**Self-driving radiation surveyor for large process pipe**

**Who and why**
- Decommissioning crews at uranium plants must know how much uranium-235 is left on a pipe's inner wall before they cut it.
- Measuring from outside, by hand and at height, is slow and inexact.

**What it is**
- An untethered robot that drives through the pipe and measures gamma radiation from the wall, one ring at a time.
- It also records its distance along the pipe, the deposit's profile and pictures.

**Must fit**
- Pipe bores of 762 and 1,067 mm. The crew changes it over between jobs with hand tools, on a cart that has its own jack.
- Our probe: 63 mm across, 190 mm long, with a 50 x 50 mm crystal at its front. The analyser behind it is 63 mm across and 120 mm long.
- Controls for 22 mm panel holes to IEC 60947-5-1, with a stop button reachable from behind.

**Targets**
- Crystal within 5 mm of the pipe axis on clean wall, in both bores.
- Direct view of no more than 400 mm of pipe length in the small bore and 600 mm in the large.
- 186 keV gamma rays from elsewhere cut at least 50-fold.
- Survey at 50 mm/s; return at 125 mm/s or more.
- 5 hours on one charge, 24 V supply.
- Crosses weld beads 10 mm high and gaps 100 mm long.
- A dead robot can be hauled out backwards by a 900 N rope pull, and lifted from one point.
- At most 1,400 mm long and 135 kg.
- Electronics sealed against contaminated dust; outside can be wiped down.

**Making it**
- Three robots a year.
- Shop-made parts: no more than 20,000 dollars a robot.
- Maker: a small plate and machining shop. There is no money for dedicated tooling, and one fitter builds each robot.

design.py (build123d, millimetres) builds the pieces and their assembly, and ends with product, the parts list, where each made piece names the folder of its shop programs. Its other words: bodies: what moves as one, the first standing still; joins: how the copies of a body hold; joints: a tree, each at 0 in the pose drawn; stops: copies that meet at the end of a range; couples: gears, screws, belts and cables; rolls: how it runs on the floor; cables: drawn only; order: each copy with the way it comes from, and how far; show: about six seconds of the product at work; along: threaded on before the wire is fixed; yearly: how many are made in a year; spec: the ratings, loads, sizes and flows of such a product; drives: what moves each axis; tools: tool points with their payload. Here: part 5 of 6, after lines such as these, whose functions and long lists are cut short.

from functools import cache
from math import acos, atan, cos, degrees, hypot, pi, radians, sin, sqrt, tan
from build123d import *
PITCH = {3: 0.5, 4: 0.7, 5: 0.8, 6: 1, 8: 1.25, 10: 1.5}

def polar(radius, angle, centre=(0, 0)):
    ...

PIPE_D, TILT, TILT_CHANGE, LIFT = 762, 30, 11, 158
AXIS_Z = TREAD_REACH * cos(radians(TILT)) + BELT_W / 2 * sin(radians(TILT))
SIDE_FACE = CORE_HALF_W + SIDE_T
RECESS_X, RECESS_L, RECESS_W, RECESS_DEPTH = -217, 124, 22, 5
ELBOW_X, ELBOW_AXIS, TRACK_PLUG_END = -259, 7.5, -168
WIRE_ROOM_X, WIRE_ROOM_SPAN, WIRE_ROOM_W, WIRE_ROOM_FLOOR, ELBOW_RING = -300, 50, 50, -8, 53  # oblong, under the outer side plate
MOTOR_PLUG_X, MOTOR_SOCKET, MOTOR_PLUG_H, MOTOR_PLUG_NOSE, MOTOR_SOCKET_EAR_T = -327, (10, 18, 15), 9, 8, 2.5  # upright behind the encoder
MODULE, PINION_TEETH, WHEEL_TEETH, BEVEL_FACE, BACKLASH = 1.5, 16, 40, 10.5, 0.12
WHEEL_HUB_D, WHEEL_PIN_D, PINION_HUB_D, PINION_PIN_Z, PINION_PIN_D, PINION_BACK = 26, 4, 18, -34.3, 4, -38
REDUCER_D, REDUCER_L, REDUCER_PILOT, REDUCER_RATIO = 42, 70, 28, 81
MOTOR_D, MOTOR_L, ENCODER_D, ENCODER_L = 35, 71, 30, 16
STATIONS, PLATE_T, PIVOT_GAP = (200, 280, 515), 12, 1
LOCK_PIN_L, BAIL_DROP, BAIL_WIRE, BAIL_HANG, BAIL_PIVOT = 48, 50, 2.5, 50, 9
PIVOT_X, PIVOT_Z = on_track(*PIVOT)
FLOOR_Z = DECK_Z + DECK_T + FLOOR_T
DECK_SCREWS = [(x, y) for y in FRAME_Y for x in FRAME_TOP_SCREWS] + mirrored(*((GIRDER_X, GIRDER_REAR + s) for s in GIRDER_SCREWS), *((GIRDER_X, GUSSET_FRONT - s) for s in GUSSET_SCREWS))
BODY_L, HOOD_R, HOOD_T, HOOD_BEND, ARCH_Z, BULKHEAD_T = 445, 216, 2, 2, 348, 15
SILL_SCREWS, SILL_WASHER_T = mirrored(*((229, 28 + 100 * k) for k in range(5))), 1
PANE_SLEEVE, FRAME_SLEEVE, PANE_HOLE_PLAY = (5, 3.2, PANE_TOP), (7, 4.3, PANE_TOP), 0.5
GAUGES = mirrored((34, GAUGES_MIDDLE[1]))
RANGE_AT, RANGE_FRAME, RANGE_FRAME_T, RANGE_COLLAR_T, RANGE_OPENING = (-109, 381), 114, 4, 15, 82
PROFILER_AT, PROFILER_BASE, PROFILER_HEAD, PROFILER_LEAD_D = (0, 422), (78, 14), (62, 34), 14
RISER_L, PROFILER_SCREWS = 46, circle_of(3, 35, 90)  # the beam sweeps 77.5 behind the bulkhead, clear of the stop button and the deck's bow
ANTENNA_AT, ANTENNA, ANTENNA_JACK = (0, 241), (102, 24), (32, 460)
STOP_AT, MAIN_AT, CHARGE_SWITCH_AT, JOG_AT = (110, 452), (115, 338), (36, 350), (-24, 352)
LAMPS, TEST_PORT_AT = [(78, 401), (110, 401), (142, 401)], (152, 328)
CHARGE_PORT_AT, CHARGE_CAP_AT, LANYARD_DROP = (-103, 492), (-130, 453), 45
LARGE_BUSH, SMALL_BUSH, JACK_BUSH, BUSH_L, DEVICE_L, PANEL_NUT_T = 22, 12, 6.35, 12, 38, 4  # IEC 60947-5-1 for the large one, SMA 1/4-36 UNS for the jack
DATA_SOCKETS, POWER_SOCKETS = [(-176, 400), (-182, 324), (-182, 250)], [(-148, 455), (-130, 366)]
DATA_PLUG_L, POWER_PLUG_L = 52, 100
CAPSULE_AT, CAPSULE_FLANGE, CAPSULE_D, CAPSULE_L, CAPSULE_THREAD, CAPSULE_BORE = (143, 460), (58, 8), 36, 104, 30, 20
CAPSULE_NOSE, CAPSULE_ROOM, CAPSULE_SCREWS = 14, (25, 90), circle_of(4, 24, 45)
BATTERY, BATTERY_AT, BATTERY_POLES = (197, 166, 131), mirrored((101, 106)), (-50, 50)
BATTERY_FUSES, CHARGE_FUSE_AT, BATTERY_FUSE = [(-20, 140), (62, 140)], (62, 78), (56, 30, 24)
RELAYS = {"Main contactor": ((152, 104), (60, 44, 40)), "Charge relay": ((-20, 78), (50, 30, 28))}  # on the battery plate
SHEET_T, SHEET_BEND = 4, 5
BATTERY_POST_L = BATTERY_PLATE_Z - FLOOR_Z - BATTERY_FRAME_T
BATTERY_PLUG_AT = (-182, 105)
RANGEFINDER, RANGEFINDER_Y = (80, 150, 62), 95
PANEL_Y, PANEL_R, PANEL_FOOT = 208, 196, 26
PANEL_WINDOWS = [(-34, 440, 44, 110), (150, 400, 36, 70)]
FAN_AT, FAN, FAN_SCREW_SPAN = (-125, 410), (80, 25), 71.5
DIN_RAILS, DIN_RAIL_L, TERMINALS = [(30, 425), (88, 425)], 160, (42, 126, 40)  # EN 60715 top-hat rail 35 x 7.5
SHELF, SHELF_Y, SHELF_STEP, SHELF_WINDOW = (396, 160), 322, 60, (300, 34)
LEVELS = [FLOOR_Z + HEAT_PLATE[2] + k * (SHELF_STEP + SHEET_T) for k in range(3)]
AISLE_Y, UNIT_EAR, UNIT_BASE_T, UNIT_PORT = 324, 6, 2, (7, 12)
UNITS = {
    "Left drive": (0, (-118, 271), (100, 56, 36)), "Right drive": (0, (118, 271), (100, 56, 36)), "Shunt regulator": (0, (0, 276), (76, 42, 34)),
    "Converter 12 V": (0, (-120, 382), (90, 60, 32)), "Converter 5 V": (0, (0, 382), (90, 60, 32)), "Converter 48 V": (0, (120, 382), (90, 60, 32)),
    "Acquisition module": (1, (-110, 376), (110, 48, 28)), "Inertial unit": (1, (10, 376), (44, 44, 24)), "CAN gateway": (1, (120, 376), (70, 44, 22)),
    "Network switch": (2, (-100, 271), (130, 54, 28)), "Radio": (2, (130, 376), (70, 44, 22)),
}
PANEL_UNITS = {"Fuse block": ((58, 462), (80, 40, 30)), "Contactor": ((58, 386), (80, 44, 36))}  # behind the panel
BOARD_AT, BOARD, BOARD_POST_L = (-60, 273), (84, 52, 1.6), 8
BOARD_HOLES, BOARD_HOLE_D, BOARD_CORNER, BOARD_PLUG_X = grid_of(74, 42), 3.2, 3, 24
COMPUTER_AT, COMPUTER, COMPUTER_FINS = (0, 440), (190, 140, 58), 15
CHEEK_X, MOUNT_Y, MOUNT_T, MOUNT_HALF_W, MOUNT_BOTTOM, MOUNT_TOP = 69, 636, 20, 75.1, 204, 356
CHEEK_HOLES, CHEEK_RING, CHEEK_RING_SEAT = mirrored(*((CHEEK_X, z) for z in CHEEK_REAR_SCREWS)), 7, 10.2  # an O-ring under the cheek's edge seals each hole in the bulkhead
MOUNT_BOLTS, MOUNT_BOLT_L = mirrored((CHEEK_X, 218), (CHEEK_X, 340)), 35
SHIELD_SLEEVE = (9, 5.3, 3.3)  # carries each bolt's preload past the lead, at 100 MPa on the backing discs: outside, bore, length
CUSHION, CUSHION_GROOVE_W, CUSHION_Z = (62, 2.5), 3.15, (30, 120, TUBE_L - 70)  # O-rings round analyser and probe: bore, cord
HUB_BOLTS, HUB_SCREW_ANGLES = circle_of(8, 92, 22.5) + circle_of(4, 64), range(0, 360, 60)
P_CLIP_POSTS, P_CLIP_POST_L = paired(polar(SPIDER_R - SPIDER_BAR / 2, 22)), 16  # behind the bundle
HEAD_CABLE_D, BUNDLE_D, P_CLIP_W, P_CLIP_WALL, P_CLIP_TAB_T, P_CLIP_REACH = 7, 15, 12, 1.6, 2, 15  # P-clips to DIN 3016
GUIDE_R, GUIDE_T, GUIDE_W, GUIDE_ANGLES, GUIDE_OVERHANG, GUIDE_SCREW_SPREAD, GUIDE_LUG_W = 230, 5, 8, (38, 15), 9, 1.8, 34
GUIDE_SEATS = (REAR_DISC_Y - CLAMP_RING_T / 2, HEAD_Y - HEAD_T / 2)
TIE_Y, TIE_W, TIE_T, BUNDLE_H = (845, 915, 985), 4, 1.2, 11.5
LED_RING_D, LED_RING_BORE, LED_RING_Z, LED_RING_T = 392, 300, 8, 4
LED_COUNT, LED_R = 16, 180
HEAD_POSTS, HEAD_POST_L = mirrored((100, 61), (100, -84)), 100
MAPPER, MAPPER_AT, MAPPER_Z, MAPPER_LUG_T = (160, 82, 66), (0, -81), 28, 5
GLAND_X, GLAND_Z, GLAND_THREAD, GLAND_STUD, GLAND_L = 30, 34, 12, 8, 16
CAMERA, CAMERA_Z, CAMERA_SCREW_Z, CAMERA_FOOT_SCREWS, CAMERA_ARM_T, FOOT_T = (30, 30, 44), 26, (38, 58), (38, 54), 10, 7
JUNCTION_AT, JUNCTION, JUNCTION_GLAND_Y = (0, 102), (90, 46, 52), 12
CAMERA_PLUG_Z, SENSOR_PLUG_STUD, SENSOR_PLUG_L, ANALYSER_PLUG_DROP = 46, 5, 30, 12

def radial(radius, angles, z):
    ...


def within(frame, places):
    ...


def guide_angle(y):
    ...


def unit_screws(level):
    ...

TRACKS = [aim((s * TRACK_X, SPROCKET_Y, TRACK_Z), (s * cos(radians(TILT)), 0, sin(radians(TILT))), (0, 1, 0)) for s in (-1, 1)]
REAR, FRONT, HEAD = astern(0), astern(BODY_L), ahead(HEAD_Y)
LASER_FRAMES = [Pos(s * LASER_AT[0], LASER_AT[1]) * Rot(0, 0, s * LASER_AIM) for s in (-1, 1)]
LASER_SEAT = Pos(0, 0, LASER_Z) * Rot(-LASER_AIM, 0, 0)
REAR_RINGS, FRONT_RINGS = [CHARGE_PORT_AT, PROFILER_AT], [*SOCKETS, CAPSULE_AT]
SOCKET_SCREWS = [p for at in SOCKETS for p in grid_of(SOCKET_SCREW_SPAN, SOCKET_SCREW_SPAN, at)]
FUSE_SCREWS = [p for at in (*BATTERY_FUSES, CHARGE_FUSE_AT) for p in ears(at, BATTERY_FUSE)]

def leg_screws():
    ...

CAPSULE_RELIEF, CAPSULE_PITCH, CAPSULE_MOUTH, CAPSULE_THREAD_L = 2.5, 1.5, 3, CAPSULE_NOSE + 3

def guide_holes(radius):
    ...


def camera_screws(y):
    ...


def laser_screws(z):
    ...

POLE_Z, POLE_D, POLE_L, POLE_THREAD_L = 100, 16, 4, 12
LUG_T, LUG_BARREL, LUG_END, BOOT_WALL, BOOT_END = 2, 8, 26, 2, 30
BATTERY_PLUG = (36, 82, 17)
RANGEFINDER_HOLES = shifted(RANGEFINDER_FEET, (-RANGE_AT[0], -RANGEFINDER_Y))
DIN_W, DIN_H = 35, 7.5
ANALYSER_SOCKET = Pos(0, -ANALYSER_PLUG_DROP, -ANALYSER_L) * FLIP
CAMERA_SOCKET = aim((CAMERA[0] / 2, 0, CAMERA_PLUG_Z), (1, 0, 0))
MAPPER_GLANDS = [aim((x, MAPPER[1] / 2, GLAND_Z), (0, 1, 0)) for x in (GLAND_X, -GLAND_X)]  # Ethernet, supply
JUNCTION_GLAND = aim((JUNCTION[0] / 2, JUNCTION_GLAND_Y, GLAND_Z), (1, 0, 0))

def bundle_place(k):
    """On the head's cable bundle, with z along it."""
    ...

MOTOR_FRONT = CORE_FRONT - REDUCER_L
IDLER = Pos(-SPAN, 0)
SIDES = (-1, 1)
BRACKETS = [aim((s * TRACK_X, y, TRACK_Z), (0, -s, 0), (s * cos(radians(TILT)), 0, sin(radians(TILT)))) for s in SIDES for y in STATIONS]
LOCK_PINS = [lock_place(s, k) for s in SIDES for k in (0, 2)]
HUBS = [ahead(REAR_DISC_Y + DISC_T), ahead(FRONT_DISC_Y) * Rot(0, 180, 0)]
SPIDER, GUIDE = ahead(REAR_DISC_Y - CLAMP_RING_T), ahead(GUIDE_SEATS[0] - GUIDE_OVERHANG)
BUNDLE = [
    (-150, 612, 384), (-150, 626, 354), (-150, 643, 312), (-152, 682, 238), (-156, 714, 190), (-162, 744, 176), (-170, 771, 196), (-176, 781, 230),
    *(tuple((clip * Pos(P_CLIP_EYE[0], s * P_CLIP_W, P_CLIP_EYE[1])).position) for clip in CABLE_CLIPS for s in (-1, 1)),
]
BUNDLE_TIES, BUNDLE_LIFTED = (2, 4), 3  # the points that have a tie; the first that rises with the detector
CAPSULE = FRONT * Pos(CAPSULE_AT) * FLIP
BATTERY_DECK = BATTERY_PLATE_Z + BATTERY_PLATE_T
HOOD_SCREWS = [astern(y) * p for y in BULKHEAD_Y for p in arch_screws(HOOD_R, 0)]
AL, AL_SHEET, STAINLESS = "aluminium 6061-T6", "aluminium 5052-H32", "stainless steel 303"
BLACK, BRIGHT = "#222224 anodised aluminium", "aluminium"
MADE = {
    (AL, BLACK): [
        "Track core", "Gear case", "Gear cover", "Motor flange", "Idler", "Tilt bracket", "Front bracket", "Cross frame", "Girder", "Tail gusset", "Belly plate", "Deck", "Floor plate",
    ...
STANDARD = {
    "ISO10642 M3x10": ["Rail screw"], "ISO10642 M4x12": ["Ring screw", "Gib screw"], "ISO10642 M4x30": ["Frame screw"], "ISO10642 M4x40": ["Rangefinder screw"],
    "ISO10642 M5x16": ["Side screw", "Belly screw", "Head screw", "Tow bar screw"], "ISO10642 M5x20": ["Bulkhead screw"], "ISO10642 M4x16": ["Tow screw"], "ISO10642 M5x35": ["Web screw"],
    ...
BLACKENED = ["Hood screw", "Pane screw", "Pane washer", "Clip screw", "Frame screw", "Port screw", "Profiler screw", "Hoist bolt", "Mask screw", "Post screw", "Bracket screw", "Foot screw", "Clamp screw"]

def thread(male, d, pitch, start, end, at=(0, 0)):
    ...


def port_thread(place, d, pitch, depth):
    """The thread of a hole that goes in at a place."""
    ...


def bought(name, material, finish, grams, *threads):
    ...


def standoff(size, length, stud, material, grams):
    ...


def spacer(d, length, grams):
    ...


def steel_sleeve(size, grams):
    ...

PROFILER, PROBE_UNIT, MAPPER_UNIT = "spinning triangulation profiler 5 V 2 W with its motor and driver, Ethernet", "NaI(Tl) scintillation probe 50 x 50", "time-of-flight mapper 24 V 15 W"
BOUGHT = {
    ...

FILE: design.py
    "Pole lug": bought("crimp ring lug M6, 10 mm2", "copper", "copper", 5),
    "Plus boot": bought("insulating terminal boot", "silicone", "red rubber", 5),
    "Minus boot": bought("insulating terminal boot", "silicone", "black rubber", 5),
    "Main contactor": bought("main contactor 24 V 50 A with precharge resistor and 2 A coil fuse", "PA6 V0", "black plastic", 220),
    "Charge relay": bought("charging relay 24 V 40 A with 2 A coil fuse", "PA6 V0", "black plastic", 70),
    **{name: bought("edge grommet strip for 4 mm sheet", "rubber EPDM", "black rubber", grams) for name, grams in (("Shelf grommet", 7), ("Middle grommet", 3), ("Side grommet", 2))},
    "Battery post": standoff(5, BATTERY_POST_L, 14, "brass", 60),
    **{name: bought("bolt-down fuse 25 A 32 V in its covered holder", "PA6 V0", "black plastic", 60) for name in ("Battery fuse", "Charge fuse")},
    "Battery plug": bought("two-pole battery plug 50 A", "PC", "#6f8fe0 plastic", 70),
    "Rangefinder": bought("laser rangefinder 24 V 5 W, Ethernet", "aluminium A380", "grey paint", 700, *(thread(False, 4, 0.7, 0, 12, p) for p in RANGEFINDER_HOLES)),
    "Rangefinder spacer": spacer(10, 28, 5),
    "Servo drive": bought("digital servo drive 24 V, 10 A, 20 A peak, CAN, encoder and stop inputs", "aluminium", "black paint", 280),
    "Shunt regulator": bought("shunt regulator 30 V 50 W", "aluminium", BRIGHT, 150),
    "Converter 5 V": bought("DC converter 24 V to 5 V 30 W", "aluminium", "grey paint", 250),
    "Converter 12 V": bought("DC converter 24 V to 12 V 100 W", "aluminium", "grey paint", 280),
    "Converter 48 V": bought("DC converter 24 V to 48 V 50 W", "aluminium", "grey paint", 260),
    "Acquisition module": bought("USB acquisition module 5 V 1 W", "ABS", "#b83c30 plastic", 140),
    "Inertial unit": bought("inertial unit 5 V 0.5 W", "aluminium", "orange paint", 55),
    "CAN gateway": bought("USB to CAN gateway 5 V 1 W", "ABS", "grey plastic", 60),
    "Network switch": bought("Ethernet switch 48 V 20 W, 8 ports with power", "steel DC01", "black paint", 380),
    "Radio": bought("wireless radio 12 V 4 W", "ABS", "white plastic", 80),
    "Lower post": standoff(4, SHELF_STEP, 5, "aluminium", 7),
    "Upper post": standoff(4, SHELF_STEP, 10, "aluminium", 7),
    "Board post": standoff(3, BOARD_POST_L, 5, "brass", 2),
    "Fan": bought("fan 80 x 25, 12 V 2 W", "PBT-GF30", "black plastic", 85),
    "Terminal rail": bought("top-hat rail EN 60715 35 x 7.5", "galvanised steel DX51D", "zinc steel", 55),
    "Terminal strip": bought("21 clip-on terminal blocks, 32 A, with a fuse of 0.5 to 10 A in each outgoing way", "PA6 V0", "light grey plastic", 190),
    "Fuse block": bought("fuse block 32 V with six blade fuses, 5 to 30 A", "PA6 V0", "black plastic", 120),
    "Contactor": bought("drive contactor 24 V 40 A with charging interlock", "PA6 V0", "white plastic", 180),
    "Computer": bought("fanless quad-core computer 12 V 45 W", "aluminium", BRIGHT, 2200),
    "Rear lead disc": bought("lead sheet 3.18, cut round 457 with bore", "lead", "dark grey paint", 5720),
    "Front lead disc": bought("lead sheet 3.18, cut round 457", "lead", "dark grey paint", 5900),
    "Shield sleeve": steel_sleeve(SHIELD_SLEEVE, 1.1),
    "Pane sleeve": steel_sleeve(PANE_SLEEVE, 0.3),
    "Frame sleeve": steel_sleeve(FRAME_SLEEVE, 0.6),
    "Probe can": bought(PROBE_UNIT, "aluminium", BRIGHT, 380),
    "Crystal": bought(PROBE_UNIT, "glass", "white plastic", 360),
    "Photomultiplier": bought(PROBE_UNIT, "glass", "clear", 150),
    "Analyser": bought("tube-base multichannel analyser, Ethernet 48 V 3 W", "aluminium", "black paint", 300, port_thread(ANALYSER_SOCKET, GLAND_THREAD, 1, SENSOR_PLUG_STUD + 1)),
    "Check source": bought("sealed americium-241 check source 25 x 3", "acrylic", "yellow plastic", 2),
    **{name: {**bought("cable tie 4 x 150", "PA6", "black plastic", 1), "flexible": True} for name in ("Cable tie", "Bundle tie")},
    "Cable clip": bought("rubber-lined P-clip DIN 3016, 15 x 12", "stainless steel 304", "black rubber", 6),
    "Clip post": {**standoff(5, P_CLIP_POST_L, 7, "aluminium", 2), "finish": BLACK},
    "Ring spacer": spacer(8, LED_RING_Z, 1),
    "Mask spacer": spacer(8, 10, 1),
    "Mapper spacer": spacer(10, MAPPER_Z, 5),
    "LED": bought("white LED 3 V 1 W on a star board", "aluminium", "white paint", 2),
    "Camera": bought("Ethernet camera 48 V 3 W, C mount", "aluminium", "black paint", 90, thread(False, 25.4, 0.794, CAMERA_Z + CAMERA[2], CAMERA_Z + CAMERA[2] - 5), *(port_thread(p, 3, 0.5, 7.5) for p in camera_screws(CAMERA[1] / 2)), port_thread(CAMERA_SOCKET, GLAND_THREAD, 1, SENSOR_PLUG_STUD + 1)),
    "Fisheye lens": bought("fisheye lens, C mount", "aluminium", "black paint", 160, thread(True, 25.4, 0.794, 0, -4)),
    "Mapper": bought(MAPPER_UNIT, "aluminium", "#3aa0d0 paint", 750, *(port_thread(p, GLAND_THREAD, 1.5, GLAND_STUD + 2) for p in MAPPER_GLANDS)),
    "Sensor plug": bought("M12 Ethernet plug with cord grip", "zinc", "nickel", 25, thread(True, GLAND_THREAD, 1, 0, -SENSOR_PLUG_STUD)),
    "Cable gland": bought("cable gland M12", "brass C360", "nickel", 12, thread(True, GLAND_THREAD, 1.5, 0, -GLAND_STUD)),
    "Mapper face": bought(MAPPER_UNIT, "PC", "#25252c plastic", 100),
    "Point laser": bought("laser distance sensor 24 V 1 W", "zinc", "dark grey paint", 130),
    "Junction box": bought("sealed junction box with terminals", "aluminium A380", BRIGHT, 220, port_thread(JUNCTION_GLAND, GLAND_THREAD, 1.5, GLAND_STUD + 2)),
    "Head post": {**standoff(6, HEAD_POST_L, 9, STAINLESS, 88), "finish": "stainless steel"},
}
PIECES = {
    **{name: {"folder": name.lower().replace(" ", "_"), "material": material, "finish": finish} for (material, finish), names in MADE.items() for name in names},
    **{name: {"bought": standard, "finish": "blackened steel" if name in BLACKENED else "stainless steel"} for standard, names in STANDARD.items() for name in names},
    **BOUGHT,
}
PIECES["Capsule base"]["threads"] = [thread(True, CAPSULE_THREAD, CAPSULE_PITCH, CAPSULE_FLANGE[1] + CAPSULE_NOSE, CAPSULE_FLANGE[1] + CAPSULE_RELIEF)]

PIECES["Capsule cap"]["threads"] = [thread(False, CAPSULE_THREAD, CAPSULE_PITCH, CAPSULE_MOUTH, CAPSULE_THREAD_L)]


def some(name, count, first=1):
    return [f"{name}-{k}" for k in range(first, first + count)]


def way(place, x=0, y=0, z=1):
    """A direction of a place, in the product."""
    return [round(v, 6) for v in (place * Pos(x, y, z)).position - place.position]


def put(copies, direction=None, travel=60):
    step = {"put": [copies] if isinstance(copies, str) else copies}
    return {**step, "from": direction, "travel": travel} if direction else step


def screwed(name, places, first=1, travel=30):
    """One step for each screw, along its own axis."""
    return [put(f"{name}-{first + k}", way(place), travel) for k, place in enumerate(places)]


def group(name, *steps):
    return {"group": name, "steps": list(steps)}


RISE, SINK_DOWN, FORE, AFT, PORT, STARBOARD = [0, 0, 1], [0, 0, -1], [0, 1, 0], [0, -1, 0], [-1, 0, 0], [1, 0, 0]
SIDE_NAMES = ("left", "right")
# What turns with each body of a track: piece -> copies on one track
TRACK_BODIES = {
    "track frame": {
        "Gear case": 1, "Gear cover": 1, "Cover O-ring": 1, "Cover clip": 1, "Side dowel": 4, "Shaft seal": 2, "Sprocket bearing outer": 2, "Bearing ring": 2, "Ring screw": 4, "Pinion cartridge": 1,
        "Cartridge shim": 1, "Cartridge screw": 4, "Pinion bearing outer": 2, "Motor flange": 1, "Flange dowel": 2, "Flange O-ring": 2, "Reducer screw": 4, "Reducer case": 1, "Motor stator": 1, "Encoder": 1,
        "Track core": 1, "Tie screw": 4, "Slide rail": 4, "Rail screw": 12, "Idler axle": 1, "Idler bearing inner": 2, "Idler shim": 2, "Tension block": 2, "Jack screw": 2, "Jack nut": 2,
        "Belt": 1, "Elbow O-ring": 1, "Outer side plate": 1, "Inner side plate": 1, "Side screw": 12, "Track elbow": 1, "Elbow nut": 1, "Motor socket": 1, "Ear screw": 2, "Motor plug": 1,
        "Track plug": 1, "Tilt bracket": 2, "Front bracket": 1, "Bracket screw": 12, "Tilt stop": 1,
    },
    "sprockets": {"Sprocket shaft": 1, "Bevel wheel": 1, "Wheel pin": 1, "Sprocket": 2, "Sprocket shim": 2, "Sprocket bearing inner": 2},
    "idler": {"Idler": 1, "Idler bearing outer": 2},
    "pinion": {"Pinion shaft": 1, "Bevel pinion": 1, "Pinion pin": 1, "Clutch key": 1, "Clutch": 1, "Pinion bearing inner": 2, "Reducer output": 1},
    "rotor": {"Motor rotor": 1, "Encoder disc": 1},
}
ON_A_TRACK = {name: count for body in TRACK_BODIES.values() for name, count in body.items()}
DETECTOR = {
    "Mount plate": 1, "Gib": 2, "Gib screw": 4, "Mount web": 2, "Web screw": 4, "Saddle": 1, "Saddle screw": 4, "Clamp cap": 2, "Clamp screw": 4, "Support tube": 1, "Hub flange": 2, "Collar screw": 12, "Hub bolt": 12,
    "Tube dowel": 1, "Hub dowel": 4, "Shield sleeve": 24, "Spider bolt": 12, "Spider nut": 12, "Clip post": 2, "Cable clip": 2, "Clip screw": 2,
    "Rear backing disc": 2, "Rear lead disc": 1, "Front backing disc": 2, "Front lead disc": 1, "Cable spider": 1, "Clamp ring": 1, "Cable guide": 1, "Guide screw": 4, "Cable tie": len(TIE_Y), "Probe can": 1,
    "Crystal": 1, "Photomultiplier": 1, "Analyser": 1, "Probe O-ring": len(CUSHION_Z), "Probe screw": 2, "Spacer": 1, "Check source": 1, "Source holder": 1, "Holder screw": 4, "Head plate": 1, "Head screw": 4,
    "Ring spacer": 8, "LED ring": 1, "LED": LED_COUNT, "Mask spacer": 8, "LED mask": 1, "Mask screw": 8, "Camera bracket": 1, "Camera": 1, "Sensor plug": 2, "Fisheye lens": 1, "Camera screw": 2,
    "Laser bracket": 2, "Foot screw": 6, "Point laser": 2, "Laser screw": 4, "Mapper": 1, "Mapper face": 1, "Cable gland": 3, "Mapper spacer": 4, "Mapper screw": 4, "Junction box": 1, "Junction screw": 2,
    "Head post": 4, "Front plate": 1, "Post screw": 4,
}


def of_track(side, name):
    return some(name, ON_A_TRACK[name], 1 + side * ON_A_TRACK[name])


def track_steps(side):
    """Builds one sealed track module with its brackets. The pinion shaft stands on its tail while each bearing is pressed on by its inner ring;
    the cartridge slides over the outer rings. The motor plug goes in while the outer side plate stands 200 off on the elbow's service loop.
    The belt goes on from the inner side with the jack screw run right in, and is then tensioned."""
    tag, track = SIDE_NAMES[side], TRACKS[side]
    out, inward, top, bottom = way(track), way(track, z=-1), way(track, 0, 1, 0), way(track, 0, -1, 0)

    def one(name, k=0):
        return of_track(side, name)[k]

    def half(name, k):
        copies = of_track(side, name)
        return copies[k * len(copies) // 2:(k + 1) * len(copies) // 2]

    def bearing(name, k):
        return [one(f"{name} bearing inner", k), one(f"{name} bearing outer", k)]

    def side_plate_steps(k, name, from_core, *wiring):
        from_face = [-v for v in from_core]
        return [
            group(f"{tag} tensioner {k}", put(one("Jack screw", k)), put(one("Jack nut", k), AFT, 30), put(one("Tension block", k), AFT, 30)),
            group(f"{tag} side {k}", put(one(name)), put(one("Bearing ring", k), from_core, 20), put(half("Ring screw", k), from_face, 20), put(f"@{tag} tensioner {k}", from_core, 20), *wiring),
        ]

    legs = [b * p for b in BRACKETS[3 * side:3 * side + 3] for p in leg_screws()]
    return [
        group(f"{tag} cartridge", put(one("Pinion shaft")), put(bearing("Pinion", 1), FORE, 70), put(one("Pinion cartridge"), FORE, 70), put(bearing("Pinion", 0), FORE, 40),
              put(one("Clutch key"), top, 10), put(one("Bevel pinion"), FORE, 30), put(one("Pinion pin"), out, 30), put(one("Cartridge shim"), FORE, 70)),
        group(f"{tag} motor", put([one(n) for n in ("Reducer case", "Reducer output", "Motor stator", "Motor rotor", "Encoder", "Encoder disc")]), put(one("Motor flange"), FORE, 40),
              put(of_track(side, "Reducer screw"), FORE, 40), put(of_track(side, "Flange dowel"), FORE, 30), put(one("Flange O-ring"), FORE, 40), put(one("Flange O-ring", 1), AFT, 180), put(one("Clutch"), FORE, 40)),
        group(f"{tag} shaft", put(one("Sprocket shaft")), put(one("Bevel wheel"), out, 60), put(one("Wheel pin"), FORE, 50)),
        group(f"{tag} cover", put(one("Gear cover")), put(one("Shaft seal", 1), out, 10), put(one("Cover O-ring"), out, 10)),
        group(f"{tag} idler", put(one("Idler")), put(bearing("Idler", 0), out, 20), put(one("Idler axle"), inward, 80), put(bearing("Idler", 1), inward, 20), put(one("Idler shim"), out, 20), put(one("Idler shim", 1), inward, 20)),
        *side_plate_steps(0, "Outer side plate", inward, put(one("Track elbow"), out, 30), put(one("Elbow nut"), inward, 20)),
        *side_plate_steps(1, "Inner side plate", out),
        group(
            f"{tag} track", put(one("Gear case")), put(half("Side dowel", 0), out, 20), put(half("Side dowel", 1), inward, 20), put(one("Shaft seal"), inward), put(f"@{tag} shaft", inward, 80), put(f"@{tag} cover", inward, 40),
            put(one("Cover clip"), inward, 30), put(f"@{tag} cartridge", AFT, 130), put(of_track(side, "Cartridge screw"), AFT, 80), put(f"@{tag} motor", AFT, 70), put(one("Track core"), AFT, 180), put(of_track(side, "Tie screw"), FORE, 130),
            put(one("Sprocket"), out, 30), put(one("Sprocket", 1), inward, 30), put(one("Sprocket shim"), out, 20), put(one("Sprocket shim", 1), inward, 20), put(bearing("Sprocket", 0), out, 20), put(bearing("Sprocket", 1), inward, 20),
            put(half("Slide rail", 0), top, 20), put(half("Rail screw", 0), top, 20), put(half("Slide rail", 1), bottom, 20), put(half("Rail screw", 1), bottom, 20),
            put(one("Motor socket"), out, 45), put(of_track(side, "Ear screw"), out, 45), put(one("Elbow O-ring"), out, 10), put(one("Motor plug"), out, 40),
            put(f"@{tag} side 0", out, 30), put(half("Side screw", 0), out, 30), put(f"@{tag} idler", inward, 80), put(one("Belt"), inward, 80), put(f"@{tag} side 1", inward, 30), put(half("Side screw", 1), inward, 30),
            put([*of_track(side, "Tilt bracket"), one("Front bracket")], way(BRACKETS[3 * side], 0, 1, 0), 110), *screwed("Bracket screw", legs, 1 + len(legs) * side), {"put": [one("Track plug")], "path": [[0, 9, 0], [30 * v for v in out]]},
        ),
    ]


def hanging_steps(side):
    """Hangs one track on the cross frames. The pivot bolts go in from the rearmost on, each driven through the empty holes ahead of it."""
    steps = [put(some("Pivot washer", 3, 1 + 3 * side), FORE, 20), put(f"@{SIDE_NAMES[side]} track", way(BRACKETS[3 * side], 0, -1, 0), 120)]
    steps += [*(put(bolt, FORE, 30) for bolt in some("Pivot bolt", 3, 1 + 3 * side)), put(f"Tilt stop-{side + 1}", AFT, 30)]
    return steps + [put([f"Lock pin-{k + 1}", f"Lock bail-{k + 1}"], way(LOCK_PINS[k]), 55) for k in (2 * side, 2 * side + 1)]


def battery_steps(n):
    """The leads are bolted on and covered on the bench, so that no tool meets a pole in the robot."""
    return group(f"battery {n}", put(f"Battery-{n}"), put(some("Pole lug", 2, 2 * n - 1), FORE, 20), put(some("Pole bolt", 2, 2 * n - 1), FORE, 20), put([f"Plus boot-{n}", f"Minus boot-{n}"], FORE, 20))


def level_steps(level, copies):
    before = sum(len(unit_screws(k)) for k in range(level))
    return [put(copies, RISE), put(some("Unit screw", len(unit_screws(level)), 1 + before), RISE)]


ORDER = [
    *track_steps(0), *track_steps(1),
    group("tail", put("Cross frame-1"), put(some("Tail gusset", 2), AFT), put(some("Girder screw", 2), FORE)),
    group("truss", put("Cross frame-2"), put(some("Girder", 2), FORE), put(some("Girder screw", 2, 3), AFT), put("Cross frame-3", FORE), put(some("Girder screw", 2, 5), FORE)),
    group(
        "running gear", put("Deck-1"), put("@truss", SINK_DOWN), put("@tail", SINK_DOWN), put(some("Deck screw", len(DECK_SCREWS)), RISE), put("Belly plate-1", SINK_DOWN), put(some("Belly screw", 6), SINK_DOWN),
        put("Tow bar-1", RISE), put(some("Tow bar screw", 2), RISE), put("Tow loop-1", SINK_DOWN), put(some("Tow screw", 2), RISE), *hanging_steps(0), *hanging_steps(1),
    ),
    group(
        "rear panel", put("Rear bulkhead-1"), put(["Arch gasket-1", *some("Battery gauge", 2)], FORE), put(some("Gauge screw", 4), FORE),
        put(["Gauge gasket-1", "Range gasket-1", *some("Panel O-ring", len(REAR_RINGS))], AFT), put(["Gauge pane-1", "Range collar-1", "Profiler riser-1"], AFT), put(some("Pane sleeve", 6), AFT), put(some("Pane washer", 6), AFT),
        put([*some("Pane screw", 6), *some("Riser screw", 3), "Test port screw-1"], AFT), put(["Range gasket-2", f"Panel O-ring-{len(REAR_RINGS + FRONT_RINGS) + 1}"], AFT), put("Range pane-1", AFT),
        put(some("Frame sleeve", 4), AFT), put("Range frame-1", AFT), put(some("Frame screw", 4), AFT), put(["Profiler base-1", "Profiler head-1"], AFT), put(some("Profiler screw", 3), AFT),
        put(["Stop button-1", "Main switch-1", "Charge switch-1", "Red lamp-1", "Green lamp-1", "Yellow lamp-1", "Jog switch-1", "Antenna jack-1", "Antenna-1", "Charge port-1"], AFT),
        put([*some("Large panel nut", 3), *some("Small panel nut", 4), "Jack panel nut-1"], FORE), put(some("Port screw", 4), AFT),
    ),
    group(
        "front panel", put("Front bulkhead-1"), put(some("Cheek O-ring", len(CHEEK_HOLES)), FORE), put(["Left cheek-1", "Right cheek-1"], FORE), put(some("Cheek screw", 6), AFT), put(["Arch gasket-2", "Computer-1"], AFT), put(some("Computer screw", 4), AFT, 80),
        put(some("Panel O-ring", len(FRONT_RINGS), 1 + len(REAR_RINGS)), FORE),
        put([*some("Data socket", 4), *some("Power socket", 4), "Capsule base-1", "Hoist ring-1"], FORE), put([*some("Socket screw", len(SOCKET_SCREWS)), *some("Capsule screw", 4), "Hoist bolt-1"], FORE),
        put(["Stick socket-1", "Capsule seal-1"], FORE), put("Data stick-1", FORE), put(["Capsule cap-1", *some("Debug cap", 2), "Service cap-1"], FORE, 80),
    ),
    group(
        "battery clamp", put("Battery plate-1"), put(some("Rangefinder spacer", 4), RISE), put("Rangefinder-1", RISE), put(some("Rangefinder screw", 4), SINK_DOWN),
        put(["Battery plug-1", *some("Battery fuse", 2), "Charge fuse-1", "Main contactor-1", "Charge relay-1"], RISE), put(some("Plug screw", 2) + some("Fuse screw", len(FUSE_SCREWS)) + some("Relay screw", 4), RISE), put(some("Battery pad", 2), SINK_DOWN),
    ),
    battery_steps(1), battery_steps(2),
    group(
        "terminals", put("Terminal panel-1"), put(["Middle grommet-1", "Side grommet-1"], FORE, 20), put(["Fan-1", *some("Terminal rail", 2)], FORE), put([*some("Fan screw", 4), *some("Terminal rail screw", 4)], FORE), put(some("Terminal strip", 2), RISE, 160),
        put(["Fuse block-1", "Contactor-1"], AFT), put(some("Panel unit screw", 4), AFT),
    ),
    group("source", put("Spacer-1"), put("Check source-1", FORE, 70), put("Source holder-1", FORE, 70), put(some("Holder screw", 4), FORE)),
    group("probe", put(["Probe can-1", "Crystal-1", "Photomultiplier-1"]), put("Analyser-1", AFT), put("Sensor plug-2", AFT, 20)),
    group(
        "front shield", put("Hub flange-2"), put(some("Hub dowel", 2, 3), FORE), put("Front backing disc-1", FORE), put("Front lead disc-1", FORE), put(some("Shield sleeve", 12, 13), FORE),
        put("Front backing disc-2", FORE), put("Clamp ring-1", FORE), put(some("Hub bolt", 12), AFT),
    ),
    group("rear hub", put("Hub flange-1"), put(some("Hub dowel", 2), AFT)),
    group("mapper", put(["Mapper-1", "Mapper face-1"]), put(some("Cable gland", 2), RISE, 20)),
    group("junction", put("Junction box-1"), put("Cable gland-3", PORT, 20)),
    group("camera", put("Camera bracket-1"), put("Camera-1", SINK_DOWN), put(some("Camera screw", 2), RISE), put("Fisheye lens-1", FORE), put("Sensor plug-1", PORT, 20)),
    group(
        "collimator", put("Support tube-1"), put("Probe O-ring-3", FORE, 80), put("Probe O-ring-2", AFT, 130), put("Probe O-ring-1", AFT, 40), put("@rear hub", FORE, 200), *screwed("Collar screw", within(HUBS[0], radial(1, HUB_SCREW_ANGLES, 0))),
        put("Rear backing disc-2", AFT, 200), put("Rear lead disc-1", AFT, 200), put(some("Shield sleeve", 12), AFT), put("Rear backing disc-1", AFT, 200), put("Cable spider-1", AFT, 200),
        put(some("Spider bolt", 12), FORE), put(some("Spider nut", 12) + some("Clip post", 2), AFT),
        put("@source", FORE, 80), put("@front shield", FORE), *screwed("Collar screw", within(HUBS[1], radial(1, HUB_SCREW_ANGLES, 0)), 7), put("@probe", AFT, 340), put(some("Probe screw", 2), RISE),
        put("Head plate-1", FORE), put(some("Head screw", 4), FORE), put("Cable guide-1", way(GUIDE, *polar(1, sum(GUIDE_ANGLES) / 2), 0)), *screwed("Guide screw", within(GUIDE, guide_holes(GUIDE_R))),
        put(some("Ring spacer", 8), FORE), put("LED ring-1", FORE), put(some("LED", LED_COUNT) + some("Mask spacer", 8), FORE), put("LED mask-1", FORE), put(some("Mask screw", 8), FORE),
        put(["@camera", *some("Laser bracket", 2)], FORE), put(some("Foot screw", 6), FORE, 80),
        *screwed("Point laser", [HEAD * f * LASER_SEAT for f in LASER_FRAMES]), *screwed("Laser screw", [HEAD * f * p for f in LASER_FRAMES for p in laser_screws(0)], travel=50),
        put(some("Mapper spacer", 4), FORE), put("@junction", FORE), put("@mapper", FORE, 140), put(some("Mapper screw", 4) + some("Junction screw", 2), FORE, 110),
        put(some("Head post", 4), FORE, 160), put("Front plate-1", FORE), put(some("Post screw", 4), FORE),
    ),
    group("mount", put("Mount plate-1"), put("Tube dowel-1", RISE), put(some("Mount web", 2), FORE), put(some("Web screw", 4), AFT), put("Saddle-1", FORE), put(some("Saddle screw", 4), FORE)),
    put("Floor plate-1"), put(["Heat plate-1", *some("Sill gasket", 2)], RISE), put(some("Heat plate screw", 4), RISE),
    *level_steps(0, ["Servo drive-1", "Servo drive-2", "Shunt regulator-1", "Converter 5 V-1", "Converter 12 V-1", "Converter 48 V-1"]), put(some("Lower post", 4), RISE), put("Lower shelf-1", RISE), put("Shelf grommet-1", RISE, 20),
    *level_steps(1, ["Acquisition module-1", "Inertial unit-1", "CAN gateway-1"]), put(some("Board post", 4) + some("Upper post", 4), RISE), put("LED driver board-1", RISE), put(some("Board screw", 4), RISE),
    put("Upper shelf-1", RISE), put("Shelf grommet-2", RISE, 20), put(some("Shelf screw", 4), RISE), *level_steps(2, ["Network switch-1", "Radio-1"]),
    put("Battery frame-1", RISE), put(some("Battery post", 4), RISE), put("@battery 1", RISE, 150), put("@battery 2", RISE, 150), put("@battery clamp", RISE), put(some("Battery screw", 4), RISE),
    put("@terminals", RISE, 260), put(some("Panel screw", 3), RISE),
    put("@rear panel", AFT), put("@front panel", FORE, 160), put(some("Bulkhead screw", 8) + some("Cheek foot screw", 4), SINK_DOWN),
    put("@running gear", SINK_DOWN), put(some("Body washer", 6), SINK_DOWN, 100), put(some("Body bolt", 6), SINK_DOWN, 100),
    put("Hood-1", RISE, 400), *screwed("Hood screw", HOOD_SCREWS), *(put(some(name, len(SILL_SCREWS)), RISE) for name in ("Sill washer", "Sill screw")),
    put("@mount", FORE), put(some("Mount bolt", 4), FORE), put("Gib-1", PORT), put(some("Gib screw", 2), PORT), put("Gib-2", STARBOARD), put(some("Gib screw", 2, 3), STARBOARD),
    put("@collimator", RISE, 260), put(some("Clamp cap", 2), RISE), put(some("Clamp screw", 4), RISE),
    put(some("Data plug", 3) + some("Power plug", 2), FORE), put(["Charge cap-1", "Cap lanyard-1"], AFT), put("Lanyard screw-1", AFT),
    put(some("Cable clip", 2), AFT), put(some("Clip screw", 2), AFT), {"put": some("Cable tie", len(TIE_Y)) + some("Bundle tie", len(BUNDLE_TIES)), "in_place": "tied"},
]

BODIES = {"frame": ["Floor plate-1"], "detector": [copy for name, count in DETECTOR.items() for copy in some(name, count)], "profiler head": ["Profiler head-1"]}
BODIES["detector"] += [f"Bundle tie-{n + 1}" for n, k in enumerate(BUNDLE_TIES) if k >= BUNDLE_LIFTED]
JOINS = [["Support tube-1", "Clamp cap-1", "clamp"], ["Support tube-1", "Clamp cap-2", "clamp"], ["Stick socket-1", "Capsule base-1", "glue"]]
# These are plugged in by hand and held by their contacts, the tracks' and motors' plugs by a lock too
JOINS += [["Analyser-1", "Photomultiplier-1", "press"], ["Data stick-1", "Stick socket-1", "press"], *([f"{plug}-{n}", f"{socket}-{n}", "press"] for plug, socket in (("Track plug", "Track elbow"), ("Motor plug", "Motor socket")) for n in (1, 2))]
JOINS += [[f"{pole} boot-{n}", f"Battery-{n}", "clamp"] for pole in ("Plus", "Minus") for n in (1, 2)]
JOINS += [[washer, f"Cross frame-{k % 3 + 1}", "glue"] for k, washer in enumerate(some("Pivot washer", 6))]
JOINS += [[pad, "Battery plate-1", "glue"] for pad in some("Battery pad", 2)] + [[tie, "Cable guide-1", "tie"] for tie in some("Cable tie", len(TIE_Y))]
JOINS += [[f"{end} lead disc-1", f"{end} backing disc-{k}", "glue"] for end in ("Rear", "Front") for k in (1, 2)]
JOINS += [[dowel, f"Hub flange-{k // 2 + 1}", "press"] for k, dowel in enumerate(some("Hub dowel", 4))] + [["Tube dowel-1", "Mount plate-1", "press"]]
JOINS += [[f"Arch gasket-{k + 1}", f"{end} bulkhead-1", "glue"] for k, end in enumerate(("Rear", "Front"))]
JOINS += [[led, "LED ring-1", "glue"] for led in some("LED", LED_COUNT)] + [[f"Terminal strip-{k}", f"Terminal rail-{k}", "clamp"] for k in (1, 2)]
JOINTS = [{"name": "profiler", "type": "hinge", "on": "frame", "moves": "profiler head", "at": [PROFILER_AT[0], -RISER_L, PROFILER_AT[1]], "axis": FORE}]
COUPLES, DRIVES = [], [{"joint": "profiler", "by": ["Profiler base-1", "Profiler head-1"], "rated": 0.02, "peak": 0.04, "speed": 2520, "brake": False}]
STOPS = [{"joint": "detector height", "at": at, "between": ["Mount plate-1", "Left cheek-1"]} for at in (0, LIFT)]
BAIL_OPEN, PIN_OUT, BOLT_OUT = 90, LOCK_PIN_L + 2, (MOUNT_BOLT_L + 2) * 360
TRACK_RATED, TRACK_PEAK, TRACK_SPEED = 12, 35, 205
for side, tag in enumerate(SIDE_NAMES):
    track, sign, frame = TRACKS[side], SIDES[side], f"{tag} track frame"
    rolling = way(track, z=-sign)
    for body, counts in TRACK_BODIES.items():
        BODIES[f"{tag} {body}"] = [copy for name in counts for copy in of_track(side, name)]
    unlocked = {}
    for k, end in enumerate(("rear", "front")):
        pin, bail, place, n = f"{tag} {end} pin", f"{tag} {end} bail", LOCK_PINS[2 * side + k], 2 * side + k + 1
        BODIES[pin], BODIES[bail] = [f"Lock pin-{n}"], [f"Lock bail-{n}"]
        JOINTS += [
            {"name": pin, "type": "slide", "on": frame, "moves": pin, "at": list(place.position), "axis": way(place), "range": [0, PIN_OUT], "comes_out": True, "after": {bail: BAIL_OPEN}},
            {"name": bail, "type": "hinge", "on": pin, "moves": bail, "at": list((place * Pos(0, 0, BAIL_PIVOT)).position), "axis": way(place, 0, -1, 0), "range": [0, BAIL_OPEN], "holds_by": [f"Lock bail-{n}", f"Lock pin-{n}"]},
        ]
        unlocked |= {bail: BAIL_OPEN, pin: PIN_OUT}
    # The tilt is set on the cart with the tracks off the ground, and the pins then go into the frames' lower holes
    JOINTS[1:1] = [{"name": f"{tag} tilt", "type": "hinge", "on": "frame", "moves": frame, "at": [sign * PIVOT_X, STATIONS[1], PIVOT_Z], "axis": [0, sign, 0], "range": [0, TILT_CHANGE], "after": unlocked, "holds_by": [f"Lock pin-{2 * side + 2}", "Cross frame-3"]}]
    JOINTS += [
        {"name": f"{tag} track", "type": "hinge", "on": frame, "moves": f"{tag} sprockets", "at": list(track.position), "axis": rolling},
        {"name": f"{tag} idler", "type": "hinge", "on": frame, "moves": f"{tag} idler", "at": list((track * IDLER).position), "axis": rolling},
        {"name": f"{tag} pinion", "type": "hinge", "on": frame, "moves": f"{tag} pinion", "at": list((track * Pos(PINION_BACK, 0)).position), "axis": FORE},
        {"name": f"{tag} rotor", "type": "hinge", "on": frame, "moves": f"{tag} rotor", "at": list((track * Pos(MOTOR_FRONT, 0)).position), "axis": FORE},
    ]
    n = side + 1
    COUPLES += [
        {"follows": f"{tag} pinion", "drive": f"{tag} track", "ratio": -sign * WHEEL_TEETH / PINION_TEETH, "between": [f"Bevel pinion-{n}", f"Bevel wheel-{n}"]},
        {"follows": f"{tag} rotor", "drive": f"{tag} pinion", "ratio": REDUCER_RATIO, "between": [f"Motor rotor-{n}", f"Reducer output-{n}"], "unit": True},
        {"follows": f"{tag} idler", "drive": f"{tag} track", "between": [f"Idler-{n}", f"Sprocket-{2 * n - 1}"], "belt": f"Belt-{n}"},
    ]
    DRIVES.append({"joint": f"{tag} track", "by": [f"Motor stator-{n}", f"Motor rotor-{n}"], "rated": TRACK_RATED, "peak": TRACK_PEAK, "speed": TRACK_SPEED, "brake": False})
    JOINS += [[f"Wheel pin-{n}", f"Sprocket shaft-{n}", "press"], [f"Pinion pin-{n}", f"Pinion shaft-{n}", "press"]]
    JOINS += [[dowel, f"{seat}-{n}", "press"] for name, seat in (("Flange dowel", "Motor flange"), ("Side dowel", "Gear case")) for dowel in of_track(side, name)]
    STOPS += [{"joint": f"{tag} tilt", "at": at, "between": [f"Tilt stop-{n}", "Cross frame-1"]} for at in (0, TILT_CHANGE)]
    JOINS += [[ring, seat, "press"] for name, seat in (("Sprocket bearing inner", f"Sprocket shaft-{n}"), ("Pinion bearing inner", f"Pinion shaft-{n}"), ("Idler bearing outer", f"Idler-{n}")) for ring in of_track(side, name)]
    JOINS += [[seal, f"{seat}-{n}", "press"] for seal, seat in zip(of_track(side, "Shaft seal"), ("Gear case", "Gear cover"))]
BODIES["capsule cap"] = ["Capsule cap-1"]
JOINTS.append({"name": "capsule cap", "type": "screw", "on": "frame", "moves": "capsule cap", "at": list(CAPSULE.position), "axis": FORE, "pitch": CAPSULE_PITCH, "range": [0, 360 * (CAPSULE_NOSE + 1) / CAPSULE_PITCH], "comes_out": True})
UNBOLTED = {f"mount bolt {k + 1}": BOLT_OUT for k in range(len(MOUNT_BOLTS))}
# The cart's jack, with a cradle under the rims of both discs, takes the detector's weight before the bolts come out and carries it along this slide;
# the gibs only guide it, and the four bolts then go into the cheeks' upper holes
JOINTS.append({"name": "detector height", "type": "slide", "on": "frame", "moves": "detector", "at": [0, MOUNT_Y, AXIS_Z], "axis": RISE, "range": [0, LIFT], "after": UNBOLTED, "holds_by": ["Mount plate-1", "Left cheek-1"]})
for k, (bolt, (x, z)) in enumerate(zip(UNBOLTED, MOUNT_BOLTS)):
    BODIES[bolt] = [f"Mount bolt-{k + 1}"]
    JOINTS.append({"name": bolt, "type": "screw", "on": "frame", "moves": bolt, "at": [x, MOUNT_Y, z], "axis": FORE, "pitch": PITCH[6], "range": [0, BOLT_OUT], "comes_out": True})

#   24 V, 40 Ah, 30 A: each battery > its 25 A fuse > battery plug > main contactor > fuse block > 15 A > left terminal strip; returns meet on the right strip.
#     The main switch carries only the main contactor's coil (0.3 A), which precharges the converters and drives before it closes.
#   Charging, 20 A: charge port > charge relay > 25 A charge fuse > battery side of the main contactor > battery plug; the return goes to the plug's minus.
#     The charger itself feeds the relay's coil, over the port's pilot pin and the charge switch: it charges with the robot off, and wakes packs that have cut out.
#   24 V drive rail, 20 A peak: fuse block > 20 A > contactor > right terminal strip > 10 A each > both servo drives and the shunt regulator.
#     The stop button breaks the drives' enable inputs and the contactor's coil; the charge switch breaks the coil too.
#     Each drive > lower black socket > track cable > elbow > service loop > motor plug > motor (3.5 A rated, 9.5 A peak, on 1 mm2) and encoder (5 V). There are no brakes.
#   Every lead that leaves the left strip has a fuse terminal of its own there; the converters' outputs come back to groups of these.
#   24 V, 5 A: converters (7.5 A for 12 V, 4 A for 48 V, 2 A for 5 V), gauges (0.5 A each), rangefinder (1 A), LED driver board (2 A),
#     and (2 A) upper black socket > junction box > mapper and both point lasers.
#   12 V, 8 A: computer (5 A), radio (1 A), fan (0.5 A).   5 V, 6 A: profiler (1 A).   48 V, 1 A: network switch (1 A) > camera and analyser over Ethernet.
#   15 V, 1.4 A pulsed: LED driver board > upper black socket > junction box > four strings of four LEDs.
#   Ethernet, seven of the switch's eight ports: computer, camera, mapper, analyser, rangefinder, profiler (its readings and its motor's speed) and service socket.
#   USB from the computer: CAN gateway (both drives), inertial unit, data stick, and the acquisition module (lamps, jog switch, point lasers, LED pulse).
RED, DARK, GREY, WHITE, TEAL, BLUE = "red rubber", "black rubber", "grey rubber", "white rubber", "#4a8a98 rubber", "blue rubber"


def cable(d, finish, *points, on="frame"):
    """A cable through points; a body's name among them holds for the points after it."""
    spots = []
    for point in points:
        if isinstance(point, str):
            on = point
        else:
            spots.append((on, Vector(point)))
    legs = [(b - a).normalized() for (_, a), (_, b) in zip(spots, spots[1:])]
    ways = [legs[0], *((a + b).normalized() for a, b in zip(legs, legs[1:])), legs[-1]]
    return {"d": d, "finish": finish, "through": [[body, [round(v, 1) for v in at], [round(v, 3) for v in to]] for (body, at), to in zip(spots, ways)]}


def port(name, along=0):
    """From a unit's terminals into the aisle."""
    level, (x, y), (_, width, height) = UNITS[name]
    toward, z = 1 if y < AISLE_Y else -1, LEVELS[level] + height / 2
    face = y + toward * (width / 2 + UNIT_PORT[0])
    return [(x + along, face, z), (x + along, face + toward * 2, z), (x + along, AISLE_Y, z + 20)]


def riser(name, along=0):
    """From a unit's terminals up the aisle, to above the shelves."""
    lead = port(name, along)
    return lead if lead[-1][2] > LEVELS[2] else [*lead, (lead[-1][0], AISLE_Y, LEVELS[2] + 20)]


def board_lead(x):
    top = LEVELS[1] + BOARD_POST_L + BOARD[2]
    y = BOARD_AT[1] + BOARD[1] / 2 - 4
    return [(BOARD_AT[0] + x, y, top + 4), (BOARD_AT[0] + x, y + 8, top + 5), (BOARD_AT[0] + x, AISLE_Y, top + 26), (BOARD_AT[0] + x, AISLE_Y, LEVELS[2] + 20)]


def strip(k, z):
    """Onto the face of a terminal strip."""
    x, face = DIN_RAILS[k][0], PANEL_Y + SHEET_T + DIN_H + TERMINALS[2]
    return [(x, face + 34, z - 6), (x, face + 4, z), (x, face, z)]


def computer(k):
    """Into one of the computer's eight ports."""
    x, y, z = 22 * k - 77, BODY_L - BULKHEAD_T - COMPUTER[2] - 2, COMPUTER_AT[1] + 16 - COMPUTER[1] / 2
    return [(x, y - 26, z - 6), (x, y - 3, z), (x, y, z)]


def behind(at):
    """From the terminals of a device in the rear bulkhead."""
    return [(at[0], DEVICE_L, at[1]), (at[0], DEVICE_L + 8, at[1])]


def inside(at):
    """Into the back of a socket in the front bulkhead."""
    y = BODY_L - BULKHEAD_T - 5
    return [(at[0], y - 30, at[1]), (at[0], y, at[1])]


def harness(k):
    """Through the panel's middle window, onto the left terminal strip."""
    x, z, face = PANEL_WINDOWS[0][0], 402 + 9 * k, DIN_RAILS[0][0] - TERMINALS[0] / 2
    return [(x, 160, z), (x, PANEL_Y + 4, z), (x + 22, 236, z), (face - 3, 238, z), (face, 238, z)]


def panel_unit(name, along):
    """Down onto the terminals of the fuse block or the contactor."""
    (x, z), (_, width, height) = PANEL_UNITS[name]
    y, top = PANEL_Y - height / 2, z + width / 2 + UNIT_PORT[0]
    return [(x + along, y - 44, top + 8), (x + along, y - 18, top + 18), (x + along, y, top + 3), (x + along, y, top)]


def side_window(z):
    """Forward through the panel's right window."""
    return [(PANEL_WINDOWS[1][0], y, z) for y in (170, 240)]


def pole(battery, k):
    """From the lug on a battery's plus (0) or minus (1) pole up before the plate."""
    x, y = BATTERY_AT[battery][0] + BATTERY_POLES[k], BATTERY_AT[0][1] + BATTERY[1] / 2 + POLE_L + LUG_BARREL / 2
    return [(x, y, FLOOR_Z + POLE_Z + LUG_END), (x, y, BATTERY_DECK)]


def battery_fuse(k, along):
    x, y, z = BATTERY_FUSES[k][0] + along, BATTERY_FUSES[k][1] + BATTERY_FUSE[1] / 2 + UNIT_PORT[0], BATTERY_DECK + BATTERY_FUSE[2] / 2
    return [(x, y + 6, z + 1), (x, y, z)]


def charge_fuse(along):
    face = CHARGE_FUSE_AT[1] + BATTERY_FUSE[1] / 2 + UNIT_PORT[0]
    return [(CHARGE_FUSE_AT[0] + along, y, BATTERY_DECK + BATTERY_FUSE[2] / 2) for y in (face + 2, face)]


def relay(name, along):
    """Down onto the terminals of the main contactor or the charge relay."""
    (x, y), (_, width, height) = RELAYS[name]
    face, z = y + width / 2 + UNIT_PORT[0], BATTERY_DECK + height / 2
    return [(x + along, face + 14, z + 26), (x + along, face + 10, z + 6), (x + along, face + 2, z), (x + along, face, z)]


def charge_port(x, z):
    """From one of the charge port's pins."""
    return [(CHARGE_PORT_AT[0] + x, y, CHARGE_PORT_AT[1] + z) for y in (BULKHEAD_T + 5, BULKHEAD_T + 20)]


def to_switch(z, along):
    """Through the panel's middle window and over the network switch, into one of its ports."""
    x = PANEL_WINDOWS[0][0] - 12
    return [(x, 170, z), (x, PANEL_Y + 8, z), (x - 4, 262, z - 10), (UNITS["Network switch"][1][0] + along, 308, 372), *port("Network switch", along)[::-1]]


def motor_lead(side, lane, *points):
    """From the motor or its encoder into the front face of the motor socket."""
    face, z = MOTOR_PLUG_X + MOTOR_SOCKET[0] / 2, WIRE_ROOM_FLOOR + 4
    return in_track(side, *points, (face + 2, lane, z), (face, lane, z))


def service_loop(side):
    """From the elbow's stud once round the wire room, and down into the motor plug: 280 of cable."""
    rear, top, r = (WIRE_ROOM_X - WIRE_ROOM_SPAN / 2, 0), WIRE_ROOM_FLOOR + MOTOR_SOCKET[2] + MOTOR_PLUG_H, WIRE_ROOM_W / 2 - 4
    leaving = [(ELBOW_X - x, y, z) for x, y, z in ((0, 0, 36), (0, 0, 33), (1.7, -3, 24), (6.5, -10.5, 19.5), (20, -19, 16.5))]
    lap = [(WIRE_ROOM_X, -r, 14), *((*polar(r, angle, rear), 14) for angle in range(270, 89, -45)), (WIRE_ROOM_X, r, 19)]
    turn = [(*polar(15, angle, (WIRE_ROOM_X + 10, r - 15)), z) for angle, z in ((90, 21.5), (45, 24), (0, 26), (-45, 27), (-90, 27.5))]
    dive = [(MOTOR_PLUG_X + x, y, top + z) for x, y, z in ((25, -4.5, 12.5), (12.5, -1, 12.5), (6.5, 0, 10.8), (1.8, 0, 6.3), (0, 0, 0))]
    return in_track(side, *leaving, *lap, *turn, *dive)


def battery_plug(lane, end):
    """Into the plug's front (1) or rear (-1) end."""
    x, y, z = BATTERY_PLUG_AT[0] + lane, BATTERY_PLUG_AT[1] + end * BATTERY_PLUG[1] / 2, BATTERY_DECK + 9
    return [(x, y + end * 8, z + 1), (x, y, z)]


def head_cable(k, start):
    """From a plug, in the bundle under the mount and up behind the rear disc, then along the guide."""
    spread, lane = 2.2 * (k - 1), Pos(polar(HEAD_CABLE_D / sqrt(3), 98 + 120 * k))
    bundle = [(bundle_place(n) * lane).position for n in range(len(BUNDLE))]
    guide = [(-r, y, AXIS_Z + h) for y in (GUIDE_SEATS[0] + 10, *TIE_Y, GUIDE_SEATS[1]) for r, h in [polar(GUIDE_R + GUIDE_T + 6, guide_angle(y) + spread)]]
    return [*start, *bundle[:BUNDLE_LIFTED], "detector", *bundle[BUNDLE_LIFTED:], (bundle[-1].X - 3, bundle[-1].Y, guide[0][2] - 32), (guide[0][0], bundle[-1].Y + 12, guide[0][2] - 7), *guide,
            (guide[-1][0] + 8, 1040 + 3 * k, guide[-1][2] - 6), (guide[-1][0] + 38, 1053 + 8 * k, guide[-1][2] + 2), (-140, 1054 + 8 * k, 432)]


def plug_end(at, length):
    return [(at[0], BODY_L + length, at[1]), (at[0], BODY_L + length + 12, at[1])]


def track_cable(side):
    """From the side plate's plug, under the front bracket, and up before the deck."""
    track, s = TRACKS[side], SIDES[side]
    run = [(track * Pos(x, 0, SIDE_FACE - RECESS_DEPTH + ELBOW_AXIS)).position for x in (TRACK_PLUG_END, -130, -80)]
    across = [(-150, 600, 240), (-140, 596, 320)] if s < 0 else [(130, 575, 222), (80, 572, 256), (-80, 572, 258), (-122, 600, 318)]
    return [f"{SIDE_NAMES[side]} track frame", *run, (s * 196, 598, 118), "frame", (s * 172, 604, 185), *across, (-130, 584, 360), *plug_end(POWER_SOCKETS[1], POWER_PLUG_L)[::-1]]


def in_track(side, *points):
    return [f"{SIDE_NAMES[side]} track frame", *((TRACKS[side] * Pos(p)).position for p in points)]


def in_head(*points):
    return ["detector", *((HEAD * Pos(p)).position for p in points)]


def led_pad(k, side):
    """Onto one of the two solder pads of an LED's star."""
    angle, top = 360 * (k + 0.5) / LED_COUNT, LED_RING_Z + LED_RING_T + 1.6
    return [(*polar(LED_R, angle + side * 4), top + 1.6), (*polar(LED_R, angle + side * 2), top + 0.4)]


def led_lead(k, side):
    """From the harness round the ring to one end of a string."""
    return [(*polar(LED_HARNESS_R, 360 * (k + 0.5) / LED_COUNT + side * 8), LED_WIRE_Z + 1), *led_pad(k, side)]

MOTOR_REAR = MOTOR_FRONT - MOTOR_L
LED_WIRE_Z, JUNCTION_PORT = LED_RING_Z + LED_RING_T + 3, JUNCTION_AT[1] + JUNCTION[1] / 2 + UNIT_PORT[0]
LED_HARNESS_R, LED_STRING = LED_R - 11, 4
CABLES = [
    # Supply
    cable(6, RED, *pole(0, 0), (-130, 198, 352), (-64, 198, 356), (-38, 190, 348), *battery_fuse(0, -14)),
    cable(6, RED, *pole(1, 0), (50, 186, 338), *battery_fuse(1, -12)),
    cable(6, RED, *battery_fuse(1, 14)[::-1], (66, 180, 348), (30, 176, 350), (6, 176, 342), *battery_fuse(0, 18)),
    cable(6, RED, *battery_fuse(0, 10)[::-1], (-22, 182, 332), (-90, 178, 332), (-166, 180, 330), *battery_plug(-8, 1)),
    cable(6, DARK, *pole(0, 1), (-70, 190, 340), (-150, 186, 342), *battery_plug(8, 1)),
    cable(6, DARK, *pole(1, 1), (130, 194, 344), (80, 190, 350), (20, 182, 356), (-60, 186, 350), (-146, 180, 350), *battery_plug(8, 1)),
    cable(6, RED, *battery_plug(-8, -1)[::-1], (-186, 36, 354), (-172, 50, 408), (-120, 84, 428), (-40, 100, 410), (70, 112, 388), (116, 136, 384), *relay("Main contactor", -18)),
    cable(6, DARK, *battery_plug(8, -1)[::-1], (-168, 38, 354), (-162, 70, 400), (-110, 120, 426), (0, 130, 400), (100, 150, 396), (140, 160, 384), *side_window(378), (136, 286, 374), *strip(1, 380)),
    cable(6, RED, *relay("Main contactor", 18)[::-1], (160, 132, 410), (118, 126, 466), *panel_unit("Fuse block", 24)),
    cable(3, RED, *behind(MAIN_AT), (118, 64, 356), (134, 92, 376), (148, 128, 378), *relay("Main contactor", 0)),
    cable(4, RED, *panel_unit("Fuse block", 8)[::-1], (66, 128, 460), *panel_unit("Contactor", 8)),
    cable(4, RED, *panel_unit("Contactor", 26)[::-1], (124, 140, 412), *side_window(404), (136, 286, 402), *strip(1, 408)),
    cable(5, RED, *panel_unit("Fuse block", -24)[::-1], (0, 132, 488), *harness(9)),
    cable(5, RED, *charge_port(2, -5), (-84, 68, 470), (-60, 86, 424), (-42, 108, 380), (-36, 119, 356), (-35, 114, 342), *relay("Charge relay", -15)[2:]),
    cable(5, RED, *relay("Charge relay", 15)[:1:-1], (1, 115, 336), (14, 120, 336), (29, 120, 335), (42, 115, 334), *charge_fuse(-14)),
    cable(5, RED, *charge_fuse(14)[::-1], (80, 114, 339), (92, 124, 354), (104, 137, 364), (119, 151, 362), (130, 149, 349), *relay("Main contactor", -18)[2:]),
    cable(5, DARK, *charge_port(-5, 0), (-120, 60, 478), (-142, 58, 440), (-156, 40, 396), (-164, 28, 358), (-172, 38, 335), *battery_plug(8, -1)),
    cable(3, RED, *charge_port(4, 3), (-66, 72, 476), (-20, 84, 456), (28, 80, 410), (38, 62, 366), *behind(CHARGE_SWITCH_AT)[::-1]),
    cable(3, DARK, *behind(CHARGE_SWITCH_AT), (26, 64, 360), (0, 96, 372), *relay("Charge relay", 0)),
    cable(3, DARK, *behind(CHARGE_SWITCH_AT), (38, 100, 390), *panel_unit("Contactor", -24)),
    *(cable(4, finish, *riser(name, along), *strip(k, z)) for name, along, k, z, finish in (
        ("Left drive", 30, 1, 392, RED), ("Right drive", -30, 1, 398, RED), ("Shunt regulator", 10, 1, 386, RED), ("Converter 5 V", -10, 0, 384, GREY), ("Converter 12 V", 20, 0, 396, GREY),
        ("Converter 48 V", -20, 0, 408, GREY), ("Acquisition module", 30, 0, 420, GREY), ("Network switch", 44, 0, 432, DARK), ("Radio", -20, 0, 444, DARK))),
    cable(4, DARK, *strip(1, 372)[::-1], *strip(0, 372)),
    cable(4, RED, *board_lead(-BOARD_PLUG_X), *strip(0, 456)),
    cable(4, DARK, *strip(0, 468)[::-1], (56, 318, 430), *computer(7)),
    cable(2, DARK, (FAN_AT[0] + FAN[0] / 2, 224, 400), (-70, 226, 400), (-40, 244, 390), *harness(-1)[-2:]),
    # Stop circuit and drives
    cable(3, RED, *behind(STOP_AT), (100, 100, 436), *panel_unit("Contactor", -8)),
    *(cable(3, RED, *behind(STOP_AT), (140, 120, 430), *side_window(424), (x, 306, 384), *riser(name, along)[::-1]) for name, along, x in (("Left drive", 36, 110), ("Right drive", 20, 142))),
    *(cable(3, BLUE, *port(name, along)[:2], (UNITS[name][1][0] + along, 322, 222), (100, 322, 236), (118, 326, 250), *port("CAN gateway")[1::-1]) for name, along in (("Left drive", 10), ("Right drive", -38))),
    *(cable(5, DARK, *riser(name, along), (x, 350, 362), *inside(POWER_SOCKETS[1])) for name, along, x in (("Left drive", -14, -130), ("Right drive", -10, -60))),
    *(cable(7, DARK, *track_cable(side)) for side in (0, 1)),
    *(cable(3.5, DARK, *service_loop(side)) for side in (0, 1)),
    *(cable(3.5, RED, *motor_lead(side, 5, (MOTOR_REAR, 17, 2), (MOTOR_REAR - 8, 17.5, 2), (MOTOR_REAR - 18, 17, 1), (MOTOR_REAR - 29, 10, -2))) for side in (0, 1)),
    *(cable(2.5, GREY, *motor_lead(side, -5, (MOTOR_REAR - ENCODER_L, -8, 9), (MOTOR_REAR - ENCODER_L - 2, -8, 9), (MOTOR_REAR - 25, -8, 6), (MOTOR_REAR - 32, -6, -1))) for side in (0, 1)),
    # Rear panel
    *(cable(3, DARK, *behind(at), (at[0] - 24, 100, at[1] + 6), *harness(k)) for k, at in enumerate([JOG_AT, *LAMPS])),
    cable(4, DARK, *((PROFILER_AT[0] + 2.5, y, PROFILER_AT[1]) for y in (-RISER_L, 0, 50)), *harness(4)),
    cable(4, BLUE, *((PROFILER_AT[0] - 2.5, y, PROFILER_AT[1]) for y in (-RISER_L, 0, 50)), (-30, 116, 420), *to_switch(416, 34)),
    *(cable(3, DARK, (x, BULKHEAD_T + 12, z), (x, 60, z), *harness(7 + k)) for k, (x, z) in enumerate(GAUGES)),
    cable(4, GREY, (RANGE_AT[0] + RANGEFINDER[0] / 2, 110, 392), (-62, 110, 393), (-42, 126, 420), *harness(5)),
    cable(4, BLUE, (RANGE_AT[0] + RANGEFINDER[0] / 2, 130, 386), (-64, 130, 386), (-50, 144, 394), *to_switch(404, 14)),
    cable(3, DARK, *behind(ANTENNA_JACK), (120, 120, 440), *side_window(414), (146, 310, 380), *riser("Radio", 10)[::-1]),
    cable(4, WHITE, (0, -12, ANTENNA_AT[1] + ANTENNA[0] / 2), (-4, -14, 302), (-32, -28, 326), (-42, -36, 370), (-44, -38, 420), (-24, -40, 460), (8, -44, 468), (30, -34, 461), (ANTENNA_JACK[0], -18, ANTENNA_JACK[1])),
    # Data
    *(cable(4, finish, *riser(name, along), *computer(k)) for name, along, k, finish in (("Acquisition module", 0, 0, WHITE), ("Network switch", 24, 1, BLUE), ("Inertial unit", 0, 3, GREY), ("CAN gateway", -20, 5, GREY), ("Radio", -26, 6, BLUE))),
    cable(4, GREY, *computer(4)[::-1], (60, 326, 420), (130, 352, 456), (CAPSULE_AT[0], 400, CAPSULE_AT[1]), (CAPSULE_AT[0], BODY_L, CAPSULE_AT[1])),
